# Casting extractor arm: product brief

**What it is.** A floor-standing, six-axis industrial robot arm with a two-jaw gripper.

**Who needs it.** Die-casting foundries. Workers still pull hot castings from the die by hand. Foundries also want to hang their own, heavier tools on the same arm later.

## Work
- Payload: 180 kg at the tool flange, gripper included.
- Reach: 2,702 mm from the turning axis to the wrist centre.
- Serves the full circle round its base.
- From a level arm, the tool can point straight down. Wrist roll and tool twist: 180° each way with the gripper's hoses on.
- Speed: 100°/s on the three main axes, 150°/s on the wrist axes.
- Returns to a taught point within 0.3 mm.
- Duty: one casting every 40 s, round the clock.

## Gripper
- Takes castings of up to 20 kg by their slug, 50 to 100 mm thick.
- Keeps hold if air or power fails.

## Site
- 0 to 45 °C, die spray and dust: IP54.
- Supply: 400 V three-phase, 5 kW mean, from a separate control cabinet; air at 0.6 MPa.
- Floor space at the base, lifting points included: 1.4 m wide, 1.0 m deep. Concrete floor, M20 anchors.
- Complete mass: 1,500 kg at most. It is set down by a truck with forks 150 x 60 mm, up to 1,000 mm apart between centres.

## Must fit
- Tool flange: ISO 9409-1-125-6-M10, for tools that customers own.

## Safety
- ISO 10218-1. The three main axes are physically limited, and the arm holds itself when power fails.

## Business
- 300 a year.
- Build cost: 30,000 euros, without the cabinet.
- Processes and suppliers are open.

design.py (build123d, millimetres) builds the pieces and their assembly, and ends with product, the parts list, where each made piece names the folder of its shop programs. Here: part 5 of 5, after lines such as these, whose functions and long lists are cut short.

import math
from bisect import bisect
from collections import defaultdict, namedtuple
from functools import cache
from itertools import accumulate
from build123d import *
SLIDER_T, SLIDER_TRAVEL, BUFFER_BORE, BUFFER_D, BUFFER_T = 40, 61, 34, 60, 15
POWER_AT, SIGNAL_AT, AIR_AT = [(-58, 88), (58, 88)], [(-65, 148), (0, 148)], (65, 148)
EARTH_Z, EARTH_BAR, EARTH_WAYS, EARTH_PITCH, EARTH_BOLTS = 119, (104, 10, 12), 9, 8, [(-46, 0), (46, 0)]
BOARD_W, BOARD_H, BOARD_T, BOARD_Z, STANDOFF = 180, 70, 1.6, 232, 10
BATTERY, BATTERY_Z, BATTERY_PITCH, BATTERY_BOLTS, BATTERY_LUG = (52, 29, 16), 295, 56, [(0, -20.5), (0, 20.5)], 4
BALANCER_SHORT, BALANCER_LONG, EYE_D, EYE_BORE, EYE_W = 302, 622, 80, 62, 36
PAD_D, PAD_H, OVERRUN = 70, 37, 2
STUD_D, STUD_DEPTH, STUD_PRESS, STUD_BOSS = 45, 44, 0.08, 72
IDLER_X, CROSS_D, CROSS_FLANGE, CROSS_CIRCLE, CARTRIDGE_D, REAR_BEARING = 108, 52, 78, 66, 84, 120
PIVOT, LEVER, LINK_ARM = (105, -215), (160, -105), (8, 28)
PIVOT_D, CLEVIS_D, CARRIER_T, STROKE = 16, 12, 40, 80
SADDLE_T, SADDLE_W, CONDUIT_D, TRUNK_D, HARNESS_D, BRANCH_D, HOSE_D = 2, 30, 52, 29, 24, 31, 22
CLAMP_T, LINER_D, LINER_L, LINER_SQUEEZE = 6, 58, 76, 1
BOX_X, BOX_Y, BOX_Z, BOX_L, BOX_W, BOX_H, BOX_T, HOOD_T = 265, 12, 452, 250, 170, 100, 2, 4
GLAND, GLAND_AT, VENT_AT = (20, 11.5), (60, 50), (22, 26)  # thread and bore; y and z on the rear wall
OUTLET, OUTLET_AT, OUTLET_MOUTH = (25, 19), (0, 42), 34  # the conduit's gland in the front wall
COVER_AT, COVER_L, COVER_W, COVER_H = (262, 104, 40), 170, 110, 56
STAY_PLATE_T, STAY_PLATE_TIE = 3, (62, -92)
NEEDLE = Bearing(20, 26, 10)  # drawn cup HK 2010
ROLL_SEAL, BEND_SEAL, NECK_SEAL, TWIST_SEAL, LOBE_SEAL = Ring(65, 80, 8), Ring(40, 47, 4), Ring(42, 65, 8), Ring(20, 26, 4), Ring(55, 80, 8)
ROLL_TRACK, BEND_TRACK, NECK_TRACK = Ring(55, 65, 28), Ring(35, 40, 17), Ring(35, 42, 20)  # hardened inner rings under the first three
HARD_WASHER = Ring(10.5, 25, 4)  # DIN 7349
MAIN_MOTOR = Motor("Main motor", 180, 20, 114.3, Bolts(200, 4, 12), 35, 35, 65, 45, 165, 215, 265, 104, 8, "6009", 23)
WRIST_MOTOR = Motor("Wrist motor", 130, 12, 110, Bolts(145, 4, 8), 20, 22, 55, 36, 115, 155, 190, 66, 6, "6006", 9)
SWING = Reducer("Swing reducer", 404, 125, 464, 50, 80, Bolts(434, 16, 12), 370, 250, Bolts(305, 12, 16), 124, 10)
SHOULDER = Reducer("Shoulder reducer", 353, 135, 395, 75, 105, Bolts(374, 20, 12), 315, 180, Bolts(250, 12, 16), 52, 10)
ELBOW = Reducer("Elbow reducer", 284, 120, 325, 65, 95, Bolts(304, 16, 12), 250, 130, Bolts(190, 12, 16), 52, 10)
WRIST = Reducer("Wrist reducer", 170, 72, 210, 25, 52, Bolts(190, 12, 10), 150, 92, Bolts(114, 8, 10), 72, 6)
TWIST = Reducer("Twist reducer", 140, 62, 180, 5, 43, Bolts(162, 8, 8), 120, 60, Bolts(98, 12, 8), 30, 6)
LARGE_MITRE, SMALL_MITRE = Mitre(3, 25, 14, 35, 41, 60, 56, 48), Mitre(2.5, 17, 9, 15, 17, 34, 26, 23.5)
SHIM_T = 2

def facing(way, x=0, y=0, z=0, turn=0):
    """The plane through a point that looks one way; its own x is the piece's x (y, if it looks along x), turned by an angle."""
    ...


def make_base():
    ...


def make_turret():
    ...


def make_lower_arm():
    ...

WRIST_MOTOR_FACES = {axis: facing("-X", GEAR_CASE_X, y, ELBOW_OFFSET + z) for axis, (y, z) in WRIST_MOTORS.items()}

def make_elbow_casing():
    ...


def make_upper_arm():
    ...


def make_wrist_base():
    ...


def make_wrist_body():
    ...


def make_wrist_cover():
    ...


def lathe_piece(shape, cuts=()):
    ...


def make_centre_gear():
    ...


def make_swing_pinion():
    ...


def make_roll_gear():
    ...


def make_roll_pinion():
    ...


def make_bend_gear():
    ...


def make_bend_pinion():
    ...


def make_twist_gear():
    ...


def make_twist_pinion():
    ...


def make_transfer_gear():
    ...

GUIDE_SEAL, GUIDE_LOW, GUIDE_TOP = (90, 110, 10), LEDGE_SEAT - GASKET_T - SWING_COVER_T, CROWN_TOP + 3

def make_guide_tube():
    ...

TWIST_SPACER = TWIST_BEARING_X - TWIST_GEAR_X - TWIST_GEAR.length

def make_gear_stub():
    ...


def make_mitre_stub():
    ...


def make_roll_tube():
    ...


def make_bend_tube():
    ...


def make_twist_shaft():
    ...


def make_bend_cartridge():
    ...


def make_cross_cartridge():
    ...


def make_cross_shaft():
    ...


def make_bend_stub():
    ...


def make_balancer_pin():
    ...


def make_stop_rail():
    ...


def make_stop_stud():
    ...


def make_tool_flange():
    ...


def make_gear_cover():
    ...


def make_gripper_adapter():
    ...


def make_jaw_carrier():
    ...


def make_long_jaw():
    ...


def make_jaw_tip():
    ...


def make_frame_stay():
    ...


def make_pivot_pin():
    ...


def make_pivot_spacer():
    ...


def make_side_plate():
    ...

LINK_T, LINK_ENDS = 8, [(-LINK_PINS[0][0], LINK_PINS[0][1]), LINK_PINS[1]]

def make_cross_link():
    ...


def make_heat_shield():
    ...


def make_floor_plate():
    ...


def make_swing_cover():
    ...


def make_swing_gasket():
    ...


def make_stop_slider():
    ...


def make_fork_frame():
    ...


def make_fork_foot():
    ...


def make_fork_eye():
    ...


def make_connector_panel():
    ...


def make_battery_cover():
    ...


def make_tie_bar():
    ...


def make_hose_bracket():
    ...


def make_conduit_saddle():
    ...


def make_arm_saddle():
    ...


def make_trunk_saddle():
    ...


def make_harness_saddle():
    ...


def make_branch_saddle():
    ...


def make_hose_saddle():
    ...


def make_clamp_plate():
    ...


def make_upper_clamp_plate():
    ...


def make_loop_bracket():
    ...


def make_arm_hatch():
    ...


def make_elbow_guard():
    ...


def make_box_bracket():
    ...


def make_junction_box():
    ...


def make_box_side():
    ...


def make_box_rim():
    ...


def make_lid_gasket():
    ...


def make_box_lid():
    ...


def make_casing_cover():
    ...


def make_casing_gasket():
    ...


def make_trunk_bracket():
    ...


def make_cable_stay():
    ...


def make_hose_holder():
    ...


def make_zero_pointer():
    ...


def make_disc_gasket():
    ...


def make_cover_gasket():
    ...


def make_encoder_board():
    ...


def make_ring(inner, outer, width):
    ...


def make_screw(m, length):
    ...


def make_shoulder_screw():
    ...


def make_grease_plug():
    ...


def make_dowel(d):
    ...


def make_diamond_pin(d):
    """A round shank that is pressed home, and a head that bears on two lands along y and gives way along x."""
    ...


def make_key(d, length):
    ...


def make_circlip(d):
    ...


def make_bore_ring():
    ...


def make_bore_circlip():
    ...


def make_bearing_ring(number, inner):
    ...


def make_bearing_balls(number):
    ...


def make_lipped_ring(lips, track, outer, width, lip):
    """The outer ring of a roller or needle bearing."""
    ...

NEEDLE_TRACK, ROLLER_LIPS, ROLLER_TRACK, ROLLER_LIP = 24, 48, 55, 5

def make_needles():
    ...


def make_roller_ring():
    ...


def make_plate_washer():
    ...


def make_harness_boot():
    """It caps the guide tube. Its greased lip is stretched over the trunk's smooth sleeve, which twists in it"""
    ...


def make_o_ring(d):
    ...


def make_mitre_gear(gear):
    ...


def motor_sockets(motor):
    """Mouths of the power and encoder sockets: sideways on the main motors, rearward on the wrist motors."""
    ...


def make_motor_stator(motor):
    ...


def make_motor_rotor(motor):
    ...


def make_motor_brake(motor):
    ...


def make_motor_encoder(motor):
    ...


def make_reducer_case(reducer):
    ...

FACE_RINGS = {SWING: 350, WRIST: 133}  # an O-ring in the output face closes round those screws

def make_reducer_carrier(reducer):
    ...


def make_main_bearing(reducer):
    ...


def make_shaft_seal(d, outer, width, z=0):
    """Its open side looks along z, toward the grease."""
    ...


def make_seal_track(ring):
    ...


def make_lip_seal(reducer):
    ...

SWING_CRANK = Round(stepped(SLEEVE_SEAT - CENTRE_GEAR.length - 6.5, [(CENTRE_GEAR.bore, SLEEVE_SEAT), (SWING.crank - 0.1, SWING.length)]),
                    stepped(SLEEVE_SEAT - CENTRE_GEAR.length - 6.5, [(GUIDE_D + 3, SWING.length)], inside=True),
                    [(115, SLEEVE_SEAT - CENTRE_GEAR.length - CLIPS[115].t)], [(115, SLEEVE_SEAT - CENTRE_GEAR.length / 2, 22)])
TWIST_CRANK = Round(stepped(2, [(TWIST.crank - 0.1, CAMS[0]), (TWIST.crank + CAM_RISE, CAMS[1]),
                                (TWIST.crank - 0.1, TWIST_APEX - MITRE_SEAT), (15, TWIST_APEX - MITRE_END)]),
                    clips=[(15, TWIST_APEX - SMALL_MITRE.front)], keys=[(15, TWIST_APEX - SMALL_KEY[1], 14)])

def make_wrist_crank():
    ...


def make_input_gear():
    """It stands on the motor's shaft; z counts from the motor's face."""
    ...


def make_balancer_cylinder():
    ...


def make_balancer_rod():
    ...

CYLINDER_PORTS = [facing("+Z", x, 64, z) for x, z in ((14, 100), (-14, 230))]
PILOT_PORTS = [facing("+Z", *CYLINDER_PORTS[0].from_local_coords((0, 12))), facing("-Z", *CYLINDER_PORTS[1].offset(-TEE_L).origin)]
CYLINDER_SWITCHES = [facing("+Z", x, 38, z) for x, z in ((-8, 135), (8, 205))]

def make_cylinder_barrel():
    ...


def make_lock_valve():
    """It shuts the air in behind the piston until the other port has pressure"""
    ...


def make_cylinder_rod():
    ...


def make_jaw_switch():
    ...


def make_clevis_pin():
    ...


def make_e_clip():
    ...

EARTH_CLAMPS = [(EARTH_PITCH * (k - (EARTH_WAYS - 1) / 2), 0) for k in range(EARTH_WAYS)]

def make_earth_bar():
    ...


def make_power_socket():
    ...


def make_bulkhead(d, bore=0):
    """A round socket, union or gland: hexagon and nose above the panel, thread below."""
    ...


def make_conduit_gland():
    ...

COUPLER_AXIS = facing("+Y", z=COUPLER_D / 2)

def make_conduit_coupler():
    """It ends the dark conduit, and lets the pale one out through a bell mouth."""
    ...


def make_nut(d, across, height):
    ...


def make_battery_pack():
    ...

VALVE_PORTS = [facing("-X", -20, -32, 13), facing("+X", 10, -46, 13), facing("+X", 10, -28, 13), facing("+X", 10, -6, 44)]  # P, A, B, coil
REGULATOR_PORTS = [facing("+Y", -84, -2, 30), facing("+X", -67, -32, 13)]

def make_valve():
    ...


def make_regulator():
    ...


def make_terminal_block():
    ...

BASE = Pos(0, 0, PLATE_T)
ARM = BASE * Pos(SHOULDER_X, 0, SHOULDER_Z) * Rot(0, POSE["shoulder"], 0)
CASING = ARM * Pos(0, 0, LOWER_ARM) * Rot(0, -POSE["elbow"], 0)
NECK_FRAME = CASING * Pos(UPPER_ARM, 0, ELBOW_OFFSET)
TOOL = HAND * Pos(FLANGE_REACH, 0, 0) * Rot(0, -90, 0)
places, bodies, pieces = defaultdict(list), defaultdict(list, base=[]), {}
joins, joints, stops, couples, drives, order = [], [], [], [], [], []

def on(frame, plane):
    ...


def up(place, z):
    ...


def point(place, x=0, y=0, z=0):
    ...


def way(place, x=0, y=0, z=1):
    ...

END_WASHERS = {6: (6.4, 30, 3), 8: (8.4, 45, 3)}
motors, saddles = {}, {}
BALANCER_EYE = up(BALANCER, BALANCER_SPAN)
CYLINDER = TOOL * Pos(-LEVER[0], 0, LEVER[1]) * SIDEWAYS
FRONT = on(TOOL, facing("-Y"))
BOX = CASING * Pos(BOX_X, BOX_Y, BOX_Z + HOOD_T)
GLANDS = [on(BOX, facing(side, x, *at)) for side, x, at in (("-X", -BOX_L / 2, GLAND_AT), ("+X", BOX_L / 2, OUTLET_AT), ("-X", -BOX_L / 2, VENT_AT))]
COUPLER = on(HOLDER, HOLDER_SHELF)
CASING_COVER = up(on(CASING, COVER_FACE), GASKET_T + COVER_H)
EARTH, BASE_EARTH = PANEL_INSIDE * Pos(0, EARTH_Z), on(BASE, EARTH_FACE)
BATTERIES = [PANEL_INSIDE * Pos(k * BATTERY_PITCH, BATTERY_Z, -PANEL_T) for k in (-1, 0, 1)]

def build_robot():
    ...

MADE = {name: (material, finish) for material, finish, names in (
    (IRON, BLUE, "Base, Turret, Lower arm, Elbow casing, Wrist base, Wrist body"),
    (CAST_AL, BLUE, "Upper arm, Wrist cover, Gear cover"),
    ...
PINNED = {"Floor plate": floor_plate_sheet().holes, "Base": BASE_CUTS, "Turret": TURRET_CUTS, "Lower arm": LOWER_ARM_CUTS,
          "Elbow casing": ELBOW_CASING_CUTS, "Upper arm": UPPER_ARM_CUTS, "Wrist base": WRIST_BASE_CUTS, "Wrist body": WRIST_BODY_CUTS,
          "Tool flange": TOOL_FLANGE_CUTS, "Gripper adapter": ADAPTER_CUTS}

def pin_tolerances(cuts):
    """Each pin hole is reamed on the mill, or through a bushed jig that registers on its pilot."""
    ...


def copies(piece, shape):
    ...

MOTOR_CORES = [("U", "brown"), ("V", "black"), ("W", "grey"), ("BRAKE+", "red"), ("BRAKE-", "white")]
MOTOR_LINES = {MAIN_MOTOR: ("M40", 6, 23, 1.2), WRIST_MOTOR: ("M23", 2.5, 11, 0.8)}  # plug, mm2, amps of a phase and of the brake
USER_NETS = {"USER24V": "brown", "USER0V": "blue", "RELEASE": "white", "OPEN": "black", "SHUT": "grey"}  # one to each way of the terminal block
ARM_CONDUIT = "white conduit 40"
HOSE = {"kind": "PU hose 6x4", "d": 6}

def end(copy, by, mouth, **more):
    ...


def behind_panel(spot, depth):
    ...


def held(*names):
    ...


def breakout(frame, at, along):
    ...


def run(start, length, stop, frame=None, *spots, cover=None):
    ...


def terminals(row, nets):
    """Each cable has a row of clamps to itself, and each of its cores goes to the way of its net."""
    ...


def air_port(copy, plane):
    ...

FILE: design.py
def arm_harness():
    ends = {f"power {k}": end("Connector panel-1", "heavy-duty", behind_panel(spot, 14), drawn=f"Power socket-{k}", amps=40, keyed="coding pins")
            for k, spot in enumerate(POWER_AT, 1)}
    ends.update({"user": end("Connector panel-1", "M23", behind_panel(SIGNAL_AT[1], 12), drawn="Signal socket-2", keyed="insert turned by 20 degrees"),
                 "air": end("Air inlet-1", "fitting", behind_panel(AIR_AT, 12)),
                 "regulator": air_port("Air regulator-1", REGULATOR_PORTS[0]), "terminals": terminals(0, USER_NETS),
                 "earth": end("Earth bar-1", "ferrule", up(EARTH, EARTH_BAR[2]),
                              pins={str(pin): point(EARTH, *spot, EARTH_BAR[2]) for pin, spot in enumerate(EARTH_CLAMPS, 1)}),
                 "base": end("Base-1", "ring M6", BASE_EARTH * Rot(0, -90, 0), row=way(BASE_EARTH))})
    wires = [["PE", start, f"earth.{pin}", "6 mm2 PTFE flex green-yellow"] for pin, start in enumerate(("power 1.19", "power 2.19", "base.1"), 7)]
    cables = [{**HOSE, "from": "air", "to": "regulator"},
              {"kind": "5x0.25 robot cable", "from": "user", "to": "terminals",
               "cores": [[net, str(pin), str(pin), colour, 0.1] for pin, (net, colour) in enumerate(USER_NETS.items(), 1)]}]
    for k, (name, (motor, place, unit)) in enumerate(motors.items()):
        (plug, area, amps, brake), (power, signal) = MOTOR_LINES[motor], (on(place, mouth) for mouth in motor_sockets(motor))
        angled = {"swing": {"exit": [0, 0, -1]}, "elbow": {"exit": way(CASING, 1, 0, 0)}}.get(name, {})
        ends[f"motor {k + 1}"] = end(unit[2], plug, power, keyed="length of its branch", **angled)
        ends[f"encoder {k + 1}"] = end(unit[3], "M12 8", signal, keyed="length of its branch")
        ends[f"board {k + 1}"] = {"board": "Encoder board-1", "ref": f"J{k + 2}", "keyed": "numbered sleeve"}
        wires += [[f"M{k + 1}{net}", f"power {k // 3 + 1}.{k % 3 * 6 + pin}", f"motor {k + 1}.{pin}", f"{size} mm2 PTFE flex 600 V {colour}", load]
                  for pin, (net, colour), (size, load) in zip((1, 2, 3, 5, 6), MOTOR_CORES, [(area, amps)] * 3 + [(0.75, brake)] * 2)]
        wires.append(["PE", f"earth.{k + 1}", f"motor {k + 1}.4", f"{area} mm2 PTFE flex green-yellow"])
        nets = ["+5V", "0V", f"BACKUP{k // 2 + 1}", "0V", f"D{k + 1}+", f"D{k + 1}-", "SCREEN"]
        cables.append({"kind": "6x0.25 screened twisted-pair robot cable", "d": 6.1, "from": f"board {k + 1}", "to": f"encoder {k + 1}",
                       "cores": [[net, str(pin), str(pin), colour, 0.12 if pin < 3 else 0.01]
                                 for pin, net, colour in zip(range(1, 8), nets, ("red", "black", "orange", "brown", "blue", "white", "screen"))]})
    holds = {**held("tie", "mast", "table", "branch", "loop", "arm low", "arm high", "elbow", "guard"),
             "pedestal": breakout(BASE, (200, 50, 386), (0, 1, 0)), "casing": breakout(CASING, (8, -116, 232), (-3, 4, 0)),
             "stay": {"tie": "Cable stay-1", **breakout(CASING_COVER, (*STAY_PLATE_TIE, STAY_PLATE_T + 7), (1, 0, 0))},
             "motor 3 fork": breakout(CASING, (205, 170, -95), (-3, 0, -4)),
             "inlet": {"by": "Cable gland-1", **breakout(GLANDS[0], (0, 0, 6), (0, 0, 1))}}
    # Behind the clamp every line has a service loop, so that the panel comes 150 mm off with all its plugs in
    runs = [*(run(name, 320, "tie", cover="braid") for name in ("power 1", "power 2", "earth")),
            run("user", 325, "tie", BASE, (-385, 25, 165), (-375, 75, 135), (-370, 55, 95), (-335, 12, 105)),
            run("air", 330, "tie", BASE, (-385, -40, 165), (-380, 25, 170), (-385, 45, 125), (-345, 8, 108)),
            *(run(f"board {k}", 360, "tie", BASE, (-368, side * 85, 205), (-378, side * 98, 135), (-382, side * 50, 92))
              for k, side in enumerate((-1, -1, -1, 1, 1, 1), 1)),
            run("base", 235, "earth", BASE, (-415, 10, 40), (-420, -45, 55), (-405, -40, 110), (-395, -10, 122)),
            run("tie", 925, "mast", BASE, (-160, 0, 62), (-60, 0, 66), (0, 0, 160), (0, 0, 385), cover="sleeve"),
            run("mast", 860, "table", BASE, (-25, 5, 850), (-85, 20, 880), (-145, 35, 850), (-165, 45, 780), (-160, 40, 600), (-135, 5, 480),
                (-105, -80, 425), (-115, -160, 395), cover="sleeve"),
            run("table", 320, "branch", BASE, (-60, -292, 398), (30, -255, 396), cover="grey conduit 23"),
            run("branch", 330, "pedestal", BASE, (186, -195, 384), (205, -130, 386), (200, -20, 386), cover="sleeve"),
            run("pedestal", 225, "motor 1", BASE, (185, 125, 420), cover="sleeve"),
            run("pedestal", 420, "encoder 1", BASE, (205, 170, 440), (205, 200, 550), (165, 155, 615)),
            run("pedestal", 225, "motor 2", BASE, (250, 122, 378), (308, 124, 400), cover="sleeve"),
            run("pedestal", 305, "encoder 2", BASE, (240, 150, 400), (315, 173, 470)),
            run("table", 300, "loop", BASE, (-118, -290, 396), (-75, -372, 398), cover="sleeve"),
            run("loop", 815, "arm low", BASE, (160, -435, 465), (230, -470, 585), (210, -445, 735), cover=ARM_CONDUIT),
            run("arm low", 379, "arm high", cover=ARM_CONDUIT),
            run("arm high", 570, "elbow", ARM, (-45, -380, 920), (-15, -385, 1050), (70, -370, 1160), cover=ARM_CONDUIT),
            run("elbow", 182, "guard", CASING, (93, -335, 208), (94, -285, 230), cover="sleeve"),
            run("guard", 143, "casing", cover="sleeve"),
            run("casing", 885, "stay", CASING, (-45, -20, 205), (-20, 110, 195), (90, 185, 190), (250, 195, 175), (365, 180, 130), cover="sleeve"),
            run("stay", 250, "motor 3 fork", cover="sleeve"),
            run("motor 3 fork", 215, "motor 3", cover="sleeve"),
            run("motor 3 fork", 325, "encoder 3", CASING, (120, 175, -185), (40, 175, -200)),
            run("casing", 165, "motor 4", CASING, (-22, -60, 242), cover="sleeve"),
            run("casing", 365, "encoder 4", CASING, (-55, -75, 240), (-75, -45, 285), (-30, -60, 290)),
            run("casing", 325, "motor 5", CASING, (-45, 0, 236), (-20, 100, 246), cover="sleeve"),
            run("casing", 265, "encoder 5", CASING, (-35, -20, 250), (-15, 55, 252)),
            run("casing", 320, "motor 6", CASING, (-40, -20, 280), (-15, 42, 365), cover="sleeve"),
            run("casing", 265, "encoder 6", CASING, (-30, -55, 280), (-12, -8, 365)),
            run("casing", 500, "inlet", CASING, (-30, -72, 270), (-5, -55, 390), (20, -5, 470), (65, 58, 503)),
            run("inlet", 90, "regulator"), run("inlet", 125, "terminals")]
    return {"name": "Arm", "after": "Terminal block-1", "ends": ends, "holds": holds, "runs": runs, "cables": cables, "wires": wires}


def gripper_harness():
    ends = {"regulator": air_port("Air regulator-1", REGULATOR_PORTS[1]),
            **{f"valve {port}": air_port("Gripper valve-1", plane) for port, plane in zip("PAB", VALVE_PORTS)}}
    supply = {"name": "Valve supply", "after": "Terminal block-1", "ends": {name: ends.pop(name) for name in ("regulator", "valve P")},
              "runs": [run("regulator", 48, "valve P")], "cables": [{**HOSE, "from": "regulator", "to": "valve P"}]}
    coil = {"name": "Valve coil", "after": "Terminal block-1",
            "ends": {"coil": end("Gripper valve-1", "lead", on(up(BOX, BOX_T), VALVE_PORTS[3])), "terminals": terminals(3, ["RELEASE", "USER0V"])},
            "runs": [run("coil", 125, "terminals", BOX, (26, 4, 56), (-10, 12, 66))],
            "wires": [["RELEASE", "coil.1", "terminals.1", "AWG24 red", 0.1], ["USER0V", "coil.2", "terminals.2", "AWG24 black", 0.1]]}
    pilot = {"name": "Pilot line", "after": "Terminal block-1",
             "ends": {name: end(copy, "fitting", on(CYLINDER, mouth)) for name, copy, mouth in zip(("lock", "tee"), ("Lock valve-1", "Air cylinder barrel-1"), PILOT_PORTS)},
             "runs": [run("lock", 115, "tee")], "cables": [{"kind": "PU hose 4x2.5", "d": 4, "from": "lock", "to": "tee"}]}
    # The loop stands out to the left of the wrist, and winds round it over the whole range of roll, bend and twist
    loop = [(-250, 260, 205), (-90, 400, 140), (20, 510, 20), (70, 500, -120), (90, 360, -200), (98, 220, -270)]
    cables, runs = [], [run("outlet", 45, "gland"), run("gland", 414, "holder", cover="conduit 23"),
                        run("holder", 1450, "gripper", NECK_FRAME, *loop, cover="grey conduit 17")]
    for k, (port, mouth, switch, net, tail) in enumerate(zip("AB", CYLINDER_PORTS, CYLINDER_SWITCHES, ("OPEN", "SHUT"), (280, 190)), 1):
        ends.update({f"cylinder {port}": end("Air cylinder barrel-1", "fitting", on(CYLINDER, mouth)),
                     f"switch {k}": end(f"Jaw switch-{k}", "lead", on(CYLINDER, switch)), f"terminals {k}": terminals(k, ["USER24V", "USER0V", net])})
        cables += [{**HOSE, "from": f"valve {port}", "to": f"cylinder {port}"},
                   {"kind": "3x0.14 robot cable", "d": 3, "from": f"terminals {k}", "to": f"switch {k}",
                    "cores": [[name, str(pin), str(pin), colour, 0.02] for pin, name, colour in ((1, "USER24V", "brown"), (2, "USER0V", "blue"), (3, net, "black"))]}]
        runs += [run(f"valve {port}", 120, "outlet"), run(f"terminals {k}", 170, "outlet"),
                 run("gripper", tail, f"cylinder {port}"), run("gripper", tail, f"switch {k}")]
    holds = {"outlet": breakout(GLANDS[1], (0, 0, -18), (0, 0, 1)), **held("gripper"),
             "gland": {"by": "Conduit gland-1", **breakout(GLANDS[1], (0, 0, OUTLET_MOUTH - 8), (0, 0, 1))},
             "holder": {"by": "Conduit coupler-1", **breakout(on(COUPLER, COUPLER_AXIS), (0, 0, -10), (0, 0, 1))}}
    return [supply, coil, pilot, {"name": "Gripper", "after": "Terminal block-1", "ends": ends, "holds": holds, "runs": runs, "cables": cables}]


def panel_harnesses():
    nets = ["+24V", "0V", *(f"D{k}{pole}" for k in range(1, 7) for pole in "+-"), "SCREEN"]
    colours = ["red", "black", *["blue", "white"] * 6, "grey"]
    link = {"name": "Encoder link", "after": "Earth bar-1",
            "ends": {"socket": end("Connector panel-1", "M23", behind_panel(SIGNAL_AT[0], 12), drawn="Signal socket-1", keyed="insert at 0 degrees"),
                     "board": {"board": "Encoder board-1", "ref": "J1"}},
            "runs": [run("socket", 135, "board", cover="twisted")],
            "wires": [[net, f"socket.{pin}", f"board.{pin}", f"AWG24 {colour}", 0.3 if pin < 3 else 0.01]
                      for pin, (net, colour) in enumerate(zip(nets, colours), 1)]}
    packs = [{"name": f"Battery {k}", "after": "Earth bar-1",
              "ends": {"pack": end(f"Battery pack-{k}", "lead", on(BATTERIES[k - 1], facing("+Z", -16, -10, BATTERY[2] - 0.5))),
                       "board": {"board": "Encoder board-1", "ref": f"J{k + 7}"}},
              "runs": [run("pack", 110, "board")],
              "wires": [[f"BAT{k}", "pack.1", "board.1", "AWG26 red", 0.01], ["0V", "pack.2", "board.2", "AWG26 black", 0.01]]} for k in (1, 2, 3)]
    return [link, *packs]


def harnesses():
    return [arm_harness(), *gripper_harness(), *panel_harnesses()]


if __name__ == "__main__":
    build_robot()
    assembly = Compound(children=[
        *copies("Base", make_base()),  # Base
        *copies("Stop slider", make_stop_slider()),  # Stop slider
        *copies("Stop rail", make_stop_rail()),  # Stop rail
        *copies("Centre gear", make_centre_gear()),  # Centre gear
        *copies("Turret", make_turret()),  # Turret
        *copies("Guide tube", make_guide_tube()),  # Guide tube
        *copies("Swing gasket", make_swing_gasket()),  # Swing gasket
        *copies("Swing cover", make_swing_cover()),  # Swing cover
        *copies("Floor plate", make_floor_plate()),  # Floor plate
        *copies("Swing pinion", make_swing_pinion()),  # Swing pinion
        *copies("Stop stud", make_stop_stud()),  # Stop stud
        *copies("Lower arm", make_lower_arm()),  # Lower arm
        *copies("Arm hatch", make_arm_hatch()),  # Arm hatch
        *copies("Balancer pin", make_balancer_pin()),  # Balancer pin
        *copies("Elbow casing", make_elbow_casing()),  # Elbow casing
        *copies("Bend tube", make_bend_tube()),  # Bend tube
        *copies("Bend cartridge", make_bend_cartridge()),  # Bend cartridge
        *copies("Twist shaft", make_twist_shaft()),  # Twist shaft
        *copies("Gear stub", make_gear_stub()),  # Gear stub
        *copies("Mitre stub", make_mitre_stub()),  # Mitre stub
        *copies("Wrist base", make_wrist_base()),  # Wrist base
        *copies("Roll tube", make_roll_tube()),  # Roll tube
        *copies("Upper arm", make_upper_arm()),  # Upper arm
        *copies("Roll gear", make_roll_gear()),  # Roll gear
        *copies("Bend gear", make_bend_gear()),  # Bend gear
        *copies("Twist gear", make_twist_gear()),  # Twist gear
        *copies("Roll pinion", make_roll_pinion()),  # Roll pinion
        *copies("Bend pinion", make_bend_pinion()),  # Bend pinion
        *copies("Twist pinion", make_twist_pinion()),  # Twist pinion
        *copies("Wrist body", make_wrist_body()),  # Wrist body
        *copies("Bend stub", make_bend_stub()),  # Bend stub
        *copies("Disc gasket", make_disc_gasket()),  # Disc gasket
        *copies("Wrist cover", make_wrist_cover()),  # Wrist cover
        *copies("Cross cartridge", make_cross_cartridge()),  # Cross cartridge
        *copies("Cross shaft", make_cross_shaft()),  # Cross shaft
        *copies("Transfer gear", make_transfer_gear()),  # Transfer gear
        *copies("Cover gasket", make_cover_gasket()),  # Cover gasket
        *copies("Gear cover", make_gear_cover()),  # Gear cover
        *copies("Tool flange", make_tool_flange()),  # Tool flange
        *copies("Zero pointer", make_zero_pointer()),  # Zero pointer
        *copies("Gripper adapter", make_gripper_adapter()),  # Gripper adapter
        *copies("Side plate", make_side_plate()),  # Side plate
        *copies("Frame stay", make_frame_stay()),  # Frame stay
        *copies("Jaw carrier", make_jaw_carrier()),  # Jaw carrier
        *copies("Long jaw", make_long_jaw()),  # Long jaw
        *copies("Jaw tip", make_jaw_tip()),  # Jaw tip
        *copies("Pivot pin", make_pivot_pin()),  # Pivot pin
        *copies("Pivot spacer", make_pivot_spacer()),  # Pivot spacer
        *copies("Cross link", make_cross_link()),  # Cross link
        *copies("Heat shield", make_heat_shield()),  # Heat shield
        *copies("Loop bracket", make_loop_bracket()),  # Loop bracket
        *copies("Trunk bracket", make_trunk_bracket()),  # Trunk bracket
        *copies("Clamp plate", make_clamp_plate()),  # Clamp plate
        *copies("Upper clamp plate", make_upper_clamp_plate()),  # Upper clamp plate
        *copies("Elbow guard", make_elbow_guard()),  # Elbow guard
        *copies("Casing cover", make_casing_cover()),  # Casing cover
        *copies("Casing gasket", make_casing_gasket()),  # Casing gasket
        *copies("Cable stay", make_cable_stay()),  # Cable stay
        *copies("Box bracket", make_box_bracket()),  # Box bracket
        *copies("Junction box", make_junction_box()),  # Junction box
        *copies("Box side", make_box_side()),  # Box side
        *copies("Box rim", make_box_rim()),  # Box rim
        *copies("Hose holder", make_hose_holder()),  # Hose holder
        *copies("Trunk saddle", make_trunk_saddle()),  # Trunk saddle
        *copies("Branch saddle", make_branch_saddle()),  # Branch saddle
        *copies("Conduit saddle", make_conduit_saddle()),  # Conduit saddle
        *copies("Arm saddle", make_arm_saddle()),  # Arm saddle
        *copies("Harness saddle", make_harness_saddle()),  # Harness saddle
        *copies("Hose bracket", make_hose_bracket()),  # Hose bracket
        *copies("Hose saddle", make_hose_saddle()),  # Hose saddle
        *copies("Box lid", make_box_lid()),  # Box lid
        *copies("Lid gasket", make_lid_gasket()),  # Lid gasket
        *copies("Connector panel", make_connector_panel()),  # Connector panel
        *copies("Encoder board", make_encoder_board()),  # Encoder board
        *copies("Tie bar", make_tie_bar()),  # Tie bar
        *copies("Battery cover", make_battery_cover()),  # Battery cover
        *copies("Fork foot", make_fork_foot()),  # Fork foot
        *copies("Fork frame", make_fork_frame()),  # Fork frame
        *copies("Fork eye", make_fork_eye()),  # Fork eye
        *copies("Air cylinder barrel", make_cylinder_barrel()),  # Air cylinder barrel
        *copies("Air cylinder rod", make_cylinder_rod()),  # Air cylinder rod
        *copies("Air inlet", make_bulkhead(20, 8)),  # Air inlet
        *copies("Air regulator", make_regulator()),  # Air regulator
        *copies("Balancer bearing inner ring", make_roller_ring()),  # Balancer bearing inner ring
        *copies("Balancer bearing outer ring", make_lipped_ring(ROLLER_LIPS, ROLLER_TRACK, EYE_BORE, EYE_W, ROLLER_LIP)),  # Balancer bearing outer ring
        *copies("Balancer cylinder", make_balancer_cylinder()),  # Balancer cylinder
        *copies("Balancer rod", make_balancer_rod()),  # Balancer rod
        *copies("Battery pack", make_battery_pack()),  # Battery pack
        *copies("Bearing 6006 balls", make_bearing_balls("6006")),  # Bearing 6006 balls
        *copies("Bearing 6006 inner ring", make_bearing_ring("6006", inner=True)),  # Bearing 6006 inner ring
        *copies("Bearing 6006 outer ring", make_bearing_ring("6006", inner=False)),  # Bearing 6006 outer ring
        *copies("Bearing 6007 balls", make_bearing_balls("6007")),  # Bearing 6007 balls
        *copies("Bearing 6007 inner ring", make_bearing_ring("6007", inner=True)),  # Bearing 6007 inner ring
        *copies("Bearing 6007 outer ring", make_bearing_ring("6007", inner=False)),  # Bearing 6007 outer ring
        *copies("Bearing 6009 balls", make_bearing_balls("6009")),  # Bearing 6009 balls
        *copies("Bearing 6009 inner ring", make_bearing_ring("6009", inner=True)),  # Bearing 6009 inner ring
        *copies("Bearing 6009 outer ring", make_bearing_ring("6009", inner=False)),  # Bearing 6009 outer ring
        *copies("Bearing 6010 balls", make_bearing_balls("6010")),  # Bearing 6010 balls
        *copies("Bearing 6010 inner ring", make_bearing_ring("6010", inner=True)),  # Bearing 6010 inner ring
        *copies("Bearing 6010 outer ring", make_bearing_ring("6010", inner=False)),  # Bearing 6010 outer ring
        *copies("Bearing 6011 balls", make_bearing_balls("6011")),  # Bearing 6011 balls
        *copies("Bearing 6011 inner ring", make_bearing_ring("6011", inner=True)),  # Bearing 6011 inner ring
        *copies("Bearing 6011 outer ring", make_bearing_ring("6011", inner=False)),  # Bearing 6011 outer ring
        *copies("Bearing 6202 balls", make_bearing_balls("6202")),  # Bearing 6202 balls
        *copies("Bearing 6202 inner ring", make_bearing_ring("6202", inner=True)),  # Bearing 6202 inner ring
        *copies("Bearing 6202 outer ring", make_bearing_ring("6202", inner=False)),  # Bearing 6202 outer ring
        *copies("Bearing 6803 balls", make_bearing_balls("6803")),  # Bearing 6803 balls
        *copies("Bearing 6803 inner ring", make_bearing_ring("6803", inner=True)),  # Bearing 6803 inner ring
        *copies("Bearing 6803 outer ring", make_bearing_ring("6803", inner=False)),  # Bearing 6803 outer ring
        *copies("Bearing 6807 balls", make_bearing_balls("6807")),  # Bearing 6807 balls
        *copies("Bearing 6807 inner ring", make_bearing_ring("6807", inner=True)),  # Bearing 6807 inner ring
        *copies("Bearing 6807 outer ring", make_bearing_ring("6807", inner=False)),  # Bearing 6807 outer ring
        *copies("Bend spacer", make_ring(35.1, 40, SHIM_T)),  # Bend spacer
        *copies("Bore circlip", make_bore_circlip()),  # Bore circlip
        *copies("Bore ring", make_bore_ring()),  # Bore ring
        *copies("Cable gland", make_bulkhead(*GLAND)),  # Cable gland
        *copies("Circlip 15", make_circlip(15)),  # Circlip 15
        *copies("Circlip 35", make_circlip(35)),  # Circlip 35
        *copies("Circlip 45", make_circlip(45)),  # Circlip 45
        *copies("Circlip 55", make_circlip(55)),  # Circlip 55
        *copies("Circlip 115", make_circlip(115)),  # Circlip 115
        *copies("Clevis pin", make_clevis_pin()),  # Clevis pin
        *copies("Conduit coupler", make_conduit_coupler()),  # Conduit coupler
        *copies("Conduit gland", make_conduit_gland()),  # Conduit gland
        *copies("Conduit liner", make_ring(CONDUIT_D, LINER_D + LINER_SQUEEZE, LINER_L)),  # Conduit liner
        *copies("Dowel pin 16", make_dowel(16)),  # Dowel pin 16
        *copies("Diamond pin 6", make_diamond_pin(6)),  # Diamond pin 6
        *copies("Diamond pin 10", make_diamond_pin(10)),  # Diamond pin 10
        *copies("Diamond pin 16", make_diamond_pin(16)),  # Diamond pin 16
        *copies("E-clip", make_e_clip()),  # E-clip
        *copies("Earth bar", make_earth_bar()),  # Earth bar
        *copies("Elbow reducer carrier", make_reducer_carrier(ELBOW)),  # Elbow reducer carrier
        *copies("Elbow reducer case", make_reducer_case(ELBOW)),  # Elbow reducer case
        *copies("Elbow reducer input gear", make_input_gear()),  # Elbow reducer input gear
        *copies("Elbow reducer lip seal", make_lip_seal(ELBOW)),  # Elbow reducer lip seal
        *copies("Elbow reducer main bearing", make_main_bearing(ELBOW)),  # Elbow reducer main bearing
        *copies("End washer M6", make_ring(*END_WASHERS[6])),  # End washer M6
        *copies("End washer M8", make_ring(*END_WASHERS[8])),  # End washer M8
        *copies("Exhaust vent", make_bulkhead(GLAND[0])),  # Exhaust vent
        *copies("Grease plug", make_grease_plug()),  # Grease plug
        *copies("Gripper valve", make_valve()),  # Gripper valve
        *copies("Guide tube seal", make_shaft_seal(*GUIDE_SEAL)),  # Guide tube seal
        *copies("Hardened washer", make_ring(*HARD_WASHER)),  # Hardened washer
        *copies("Harness boot", make_harness_boot()),  # Harness boot
        *copies("Jaw bush", make_ring(PIVOT_D, PIVOT_D + 4, CARRIER_T / 2)),  # Jaw bush
        *copies("Jaw switch", make_jaw_switch()),  # Jaw switch
        *copies("Key 5x5x14", make_key(15, 14)),  # Key 5x5x14
        *copies("Key 6x6x36", make_key(22, 36)),  # Key 6x6x36
        *copies("Key 10x6x16", make_key(35, 16)),  # Key 10x6x16
        *copies("Key 10x6x22", make_key(35, 22)),  # Key 10x6x22
        *copies("Key 10x6x36", make_key(35, 36)),  # Key 10x6x36
        *copies("Key 10x6x45", make_key(35, 45)),  # Key 10x6x45
        *copies("Large mitre gear", make_mitre_gear(LARGE_MITRE)),  # Large mitre gear
        *copies("Lock nut M20", make_nut(20, 26, 5)),  # Lock nut M20
        *copies("Lock nut M25", make_nut(25, 31, 5)),  # Lock nut M25
        *copies("Lock valve", make_lock_valve()),  # Lock valve
        *copies("Main motor brake", make_motor_brake(MAIN_MOTOR)),  # Main motor brake
        *copies("Main motor encoder", make_motor_encoder(MAIN_MOTOR)),  # Main motor encoder

        *copies("Main motor rotor", make_motor_rotor(MAIN_MOTOR)),  # Main motor rotor
        *copies("Main motor stator", make_motor_stator(MAIN_MOTOR)),  # Main motor stator
        *copies("Needle bearing cup", make_lipped_ring(NEEDLE.d + 1, NEEDLE_TRACK, NEEDLE.outer, NEEDLE.w, 1)),  # Needle bearing cup
        *copies("Needle bearing needles", make_needles()),  # Needle bearing needles
        *copies("O-ring 52", make_o_ring(CROSS_D)),  # O-ring 52
        *copies("O-ring 60", make_o_ring(60)),  # O-ring 60
        *copies("O-ring 92", make_o_ring(92)),  # O-ring 92
        *copies("O-ring 110", make_o_ring(110)),  # O-ring 110
        *copies("O-ring 114", make_o_ring(MAIN_MOTOR.pilot)),  # O-ring 114
        *copies("O-ring 130", make_o_ring(130)),  # O-ring 130
        *copies("O-ring 133", make_o_ring(FACE_RINGS[WRIST])),  # O-ring 133
        *copies("O-ring 140", make_o_ring(140)),  # O-ring 140
        *copies("O-ring 170", make_o_ring(170)),  # O-ring 170
        *copies("O-ring 180", make_o_ring(180)),  # O-ring 180
        *copies("O-ring 250", make_o_ring(250)),  # O-ring 250
        *copies("O-ring 284", make_o_ring(284)),  # O-ring 284
        *copies("O-ring 350", make_o_ring(FACE_RINGS[SWING])),  # O-ring 350
        *copies("O-ring 353", make_o_ring(353)),  # O-ring 353
        *copies("O-ring 404", make_o_ring(404)),  # O-ring 404
        *copies("Painted screw M5x10", make_screw(5, 10)),  # Painted screw M5x10
        *copies("Painted screw M5x16", make_screw(5, 16)),  # Painted screw M5x16
        *copies("Painted screw M6x50", make_screw(6, 50)),  # Painted screw M6x50
        *copies("Painted screw M6x70", make_screw(6, 70)),  # Painted screw M6x70
        *copies("Painted screw M8x20", make_screw(8, 20)),  # Painted screw M8x20
        *copies("Painted screw M8x40", make_screw(8, 40)),  # Painted screw M8x40
        *copies("Painted screw M10x40", make_screw(10, 40)),  # Painted screw M10x40
        *copies("Painted screw M10x55", make_screw(10, 55)),  # Painted screw M10x55
        *copies("Painted screw M12x50", make_screw(12, 50)),  # Painted screw M12x50
        *copies("Painted screw M16x50", make_screw(16, 50)),  # Painted screw M16x50
        *copies("Painted screw M20x55", make_screw(20, 55)),  # Painted screw M20x55
        *copies("Pivot washer", make_ring(8.4, 24, 2)),  # Pivot washer
        *copies("Plate washer", make_plate_washer()),  # Plate washer
        *copies("Power socket", make_power_socket()),  # Power socket
        *copies("Screw M3x6", make_screw(3, 6)),  # Screw M3x6
        *copies("Screw M4x8", make_screw(4, 8)),  # Screw M4x8
        *copies("Screw M4x12", make_screw(4, 12)),  # Screw M4x12
        *copies("Screw M4x16", make_screw(4, 16)),  # Screw M4x16
        *copies("Screw M4x30", make_screw(4, 30)),  # Screw M4x30
        *copies("Screw M4x45", make_screw(4, 45)),  # Screw M4x45
        *copies("Screw M5x12", make_screw(5, 12)),  # Screw M5x12
        *copies("Screw M6x8", make_screw(6, 8)),  # Screw M6x8
        *copies("Screw M6x12", make_screw(6, 12)),  # Screw M6x12
        *copies("Screw M6x16", make_screw(6, 16)),  # Screw M6x16
        *copies("Screw M6x20", make_screw(6, 20)),  # Screw M6x20
        *copies("Screw M6x25", make_screw(6, 25)),  # Screw M6x25
        *copies("Screw M6x30", make_screw(6, 30)),  # Screw M6x30
        *copies("Screw M6x55", make_screw(6, 55)),  # Screw M6x55
        *copies("Screw M8x16", make_screw(8, 16)),  # Screw M8x16
        *copies("Screw M8x20", make_screw(8, 20)),  # Screw M8x20
        *copies("Screw M8x25", make_screw(8, 25)),  # Screw M8x25
        *copies("Screw M8x80", make_screw(8, 80)),  # Screw M8x80
        *copies("Screw M10x25", make_screw(10, 25)),  # Screw M10x25
        *copies("Screw M10x40", make_screw(10, 40)),  # Screw M10x40
        *copies("Screw M10x45", make_screw(10, 45)),  # Screw M10x45
        *copies("Screw M10x75", make_screw(10, 75)),  # Screw M10x75
        *copies("Screw M12x35", make_screw(12, 35)),  # Screw M12x35
        *copies("Screw M16x50", make_screw(16, 50)),  # Screw M16x50
        *copies("Screw M16x130", make_screw(16, 130)),  # Screw M16x130
        *copies("Seal track 40", make_seal_track(BEND_TRACK)),  # Seal track 40
        *copies("Seal track 42", make_seal_track(NECK_TRACK)),  # Seal track 42
        *copies("Seal track 65", make_seal_track(ROLL_TRACK)),  # Seal track 65
        *copies("Shaft seal 20", make_shaft_seal(*TWIST_SEAL)),  # Shaft seal 20
        *copies("Shaft seal 40", make_shaft_seal(*BEND_SEAL)),  # Shaft seal 40
        *copies("Shaft seal 42", make_shaft_seal(*NECK_SEAL)),  # Shaft seal 42
        *copies("Shaft seal 55", make_shaft_seal(*LOBE_SEAL)),  # Shaft seal 55
        *copies("Shaft seal 65", make_shaft_seal(*ROLL_SEAL)),  # Shaft seal 65
        *copies("Shim ring", make_ring(15.1, 19, SHIM_T)),  # Shim ring
        *copies("Shoulder reducer carrier", make_reducer_carrier(SHOULDER)),  # Shoulder reducer carrier
        *copies("Shoulder reducer case", make_reducer_case(SHOULDER)),  # Shoulder reducer case
        *copies("Shoulder reducer input gear", make_input_gear()),  # Shoulder reducer input gear
        *copies("Shoulder reducer lip seal", make_lip_seal(SHOULDER)),  # Shoulder reducer lip seal
        *copies("Shoulder reducer main bearing", make_main_bearing(SHOULDER)),  # Shoulder reducer main bearing
        *copies("Shoulder screw", make_shoulder_screw()),  # Shoulder screw
        *copies("Signal socket", make_bulkhead(25)),  # Signal socket
        *copies("Small mitre gear", make_mitre_gear(SMALL_MITRE)),  # Small mitre gear
        *copies("Spacer sleeve", make_ring(6.4, 12, COVER_H - BOX_T)),  # Spacer sleeve
        *copies("Standoff", make_ring(3, 4.2, STANDOFF)),  # Standoff
        *copies("Stop buffer", make_ring(BUFFER_BORE, BUFFER_D, BUFFER_T)),  # Stop buffer
        *copies("Stop pad", make_ring(STUD_D, PAD_D, PAD_H)),  # Stop pad
        *copies("Swing reducer carrier", make_reducer_carrier(SWING)),  # Swing reducer carrier
        *copies("Swing reducer case", make_reducer_case(SWING)),  # Swing reducer case
        *copies("Swing reducer input sleeve", lathe_piece(SWING_CRANK)),  # Swing reducer input sleeve
        *copies("Swing reducer lip seal", make_lip_seal(SWING)),  # Swing reducer lip seal
        *copies("Swing reducer main bearing", make_main_bearing(SWING)),  # Swing reducer main bearing
        *copies("Terminal block", make_terminal_block()),  # Terminal block
        *copies("Twist reducer carrier", make_reducer_carrier(TWIST)),  # Twist reducer carrier
        *copies("Twist reducer case", make_reducer_case(TWIST)),  # Twist reducer case
        *copies("Twist reducer crank", lathe_piece(TWIST_CRANK)),  # Twist reducer crank
        *copies("Twist reducer lip seal", make_lip_seal(TWIST)),  # Twist reducer lip seal
        *copies("Twist reducer main bearing", make_main_bearing(TWIST)),  # Twist reducer main bearing
        *copies("Twist spacer", make_ring(15.1, 19, TWIST_SPACER)),  # Twist spacer
        *copies("Wrist motor brake", make_motor_brake(WRIST_MOTOR)),  # Wrist motor brake
        *copies("Wrist motor encoder", make_motor_encoder(WRIST_MOTOR)),  # Wrist motor encoder
        *copies("Wrist motor rotor", make_motor_rotor(WRIST_MOTOR)),  # Wrist motor rotor
        *copies("Wrist motor stator", make_motor_stator(WRIST_MOTOR)),  # Wrist motor stator
        *copies("Wrist reducer carrier", make_reducer_carrier(WRIST)),  # Wrist reducer carrier
        *copies("Wrist reducer case", make_reducer_case(WRIST)),  # Wrist reducer case
        *copies("Wrist reducer crank", make_wrist_crank()),  # Wrist reducer crank
        *copies("Wrist reducer lip seal", make_lip_seal(WRIST)),  # Wrist reducer lip seal
        *copies("Wrist reducer main bearing", make_main_bearing(WRIST)),  # Wrist reducer main bearing
    ])

    pieces.update({name: {"folder": name.lower().replace(" ", "_"), "material": material, "finish": finish} for name, (material, finish) in MADE.items()})
    product = {
        "name": "Six-axis industrial robot arm, 180 kg, with extractor gripper",
        "yearly": 300,
        "pieces": pieces,
        "bodies": bodies,
        "joins": joins,
        "joints": joints,
        "couples": couples,
        "loops": [{"between": ["balancer rod", "lower arm"], "at": point(BALANCER_EYE), "axis": [0, 1, 0]},
                  {"between": ["cross link", "front jaw"], "at": point(FRONT, *LINK_ENDS[1], -CARRIER_T / 2 - 5), "axis": way(FRONT)},
                  {"between": ["air rod", "front jaw"], "at": point(FRONT, *LEVER), "axis": way(FRONT)}],
        "stops": stops,
        "drives": drives,
        "tools": [{"on": "Tool flange-1", "at": point(TOOL), "payload_kg": 180}],
        "tolerances": {piece: pin_tolerances(cuts) for piece, cuts in PINNED.items()},
        "harnesses": harnesses(),
        "order": order,
        "show": [{"move": {"swing": 45, "twist": 90}, "seconds": 0.7},
                 {"move": {"shoulder": 50, "elbow": 35, "bend": -105}, "seconds": 1.1},
                 {"move": {"grip": 70}, "seconds": 0.4},
                 {"move": {"shoulder": 15, "elbow": 5, "bend": -100}, "seconds": 0.8},
                 {"move": {"swing": -55, "elbow": 25, "twist": 0}, "seconds": 1.2},
                 {"move": {"shoulder": 55, "elbow": 20, "roll": 45, "bend": -35}, "seconds": 1.0},
                 {"move": {"grip": 0}, "seconds": 0.4},
                 {"move": {"swing": 0, "shoulder": 0, "elbow": 0, "roll": 0, "bend": 0}, "seconds": 1.2}],
        "stands": False,
        "mounted": ["Floor plate-1"],
        # The arm's 1,020 kg, and an estimated 190 kg of gripper, junction box, floor plate and forklift brackets
        "spec": {"grams": 1210000, "volts": 400, "watts": 5000, "ip": 54},
    }
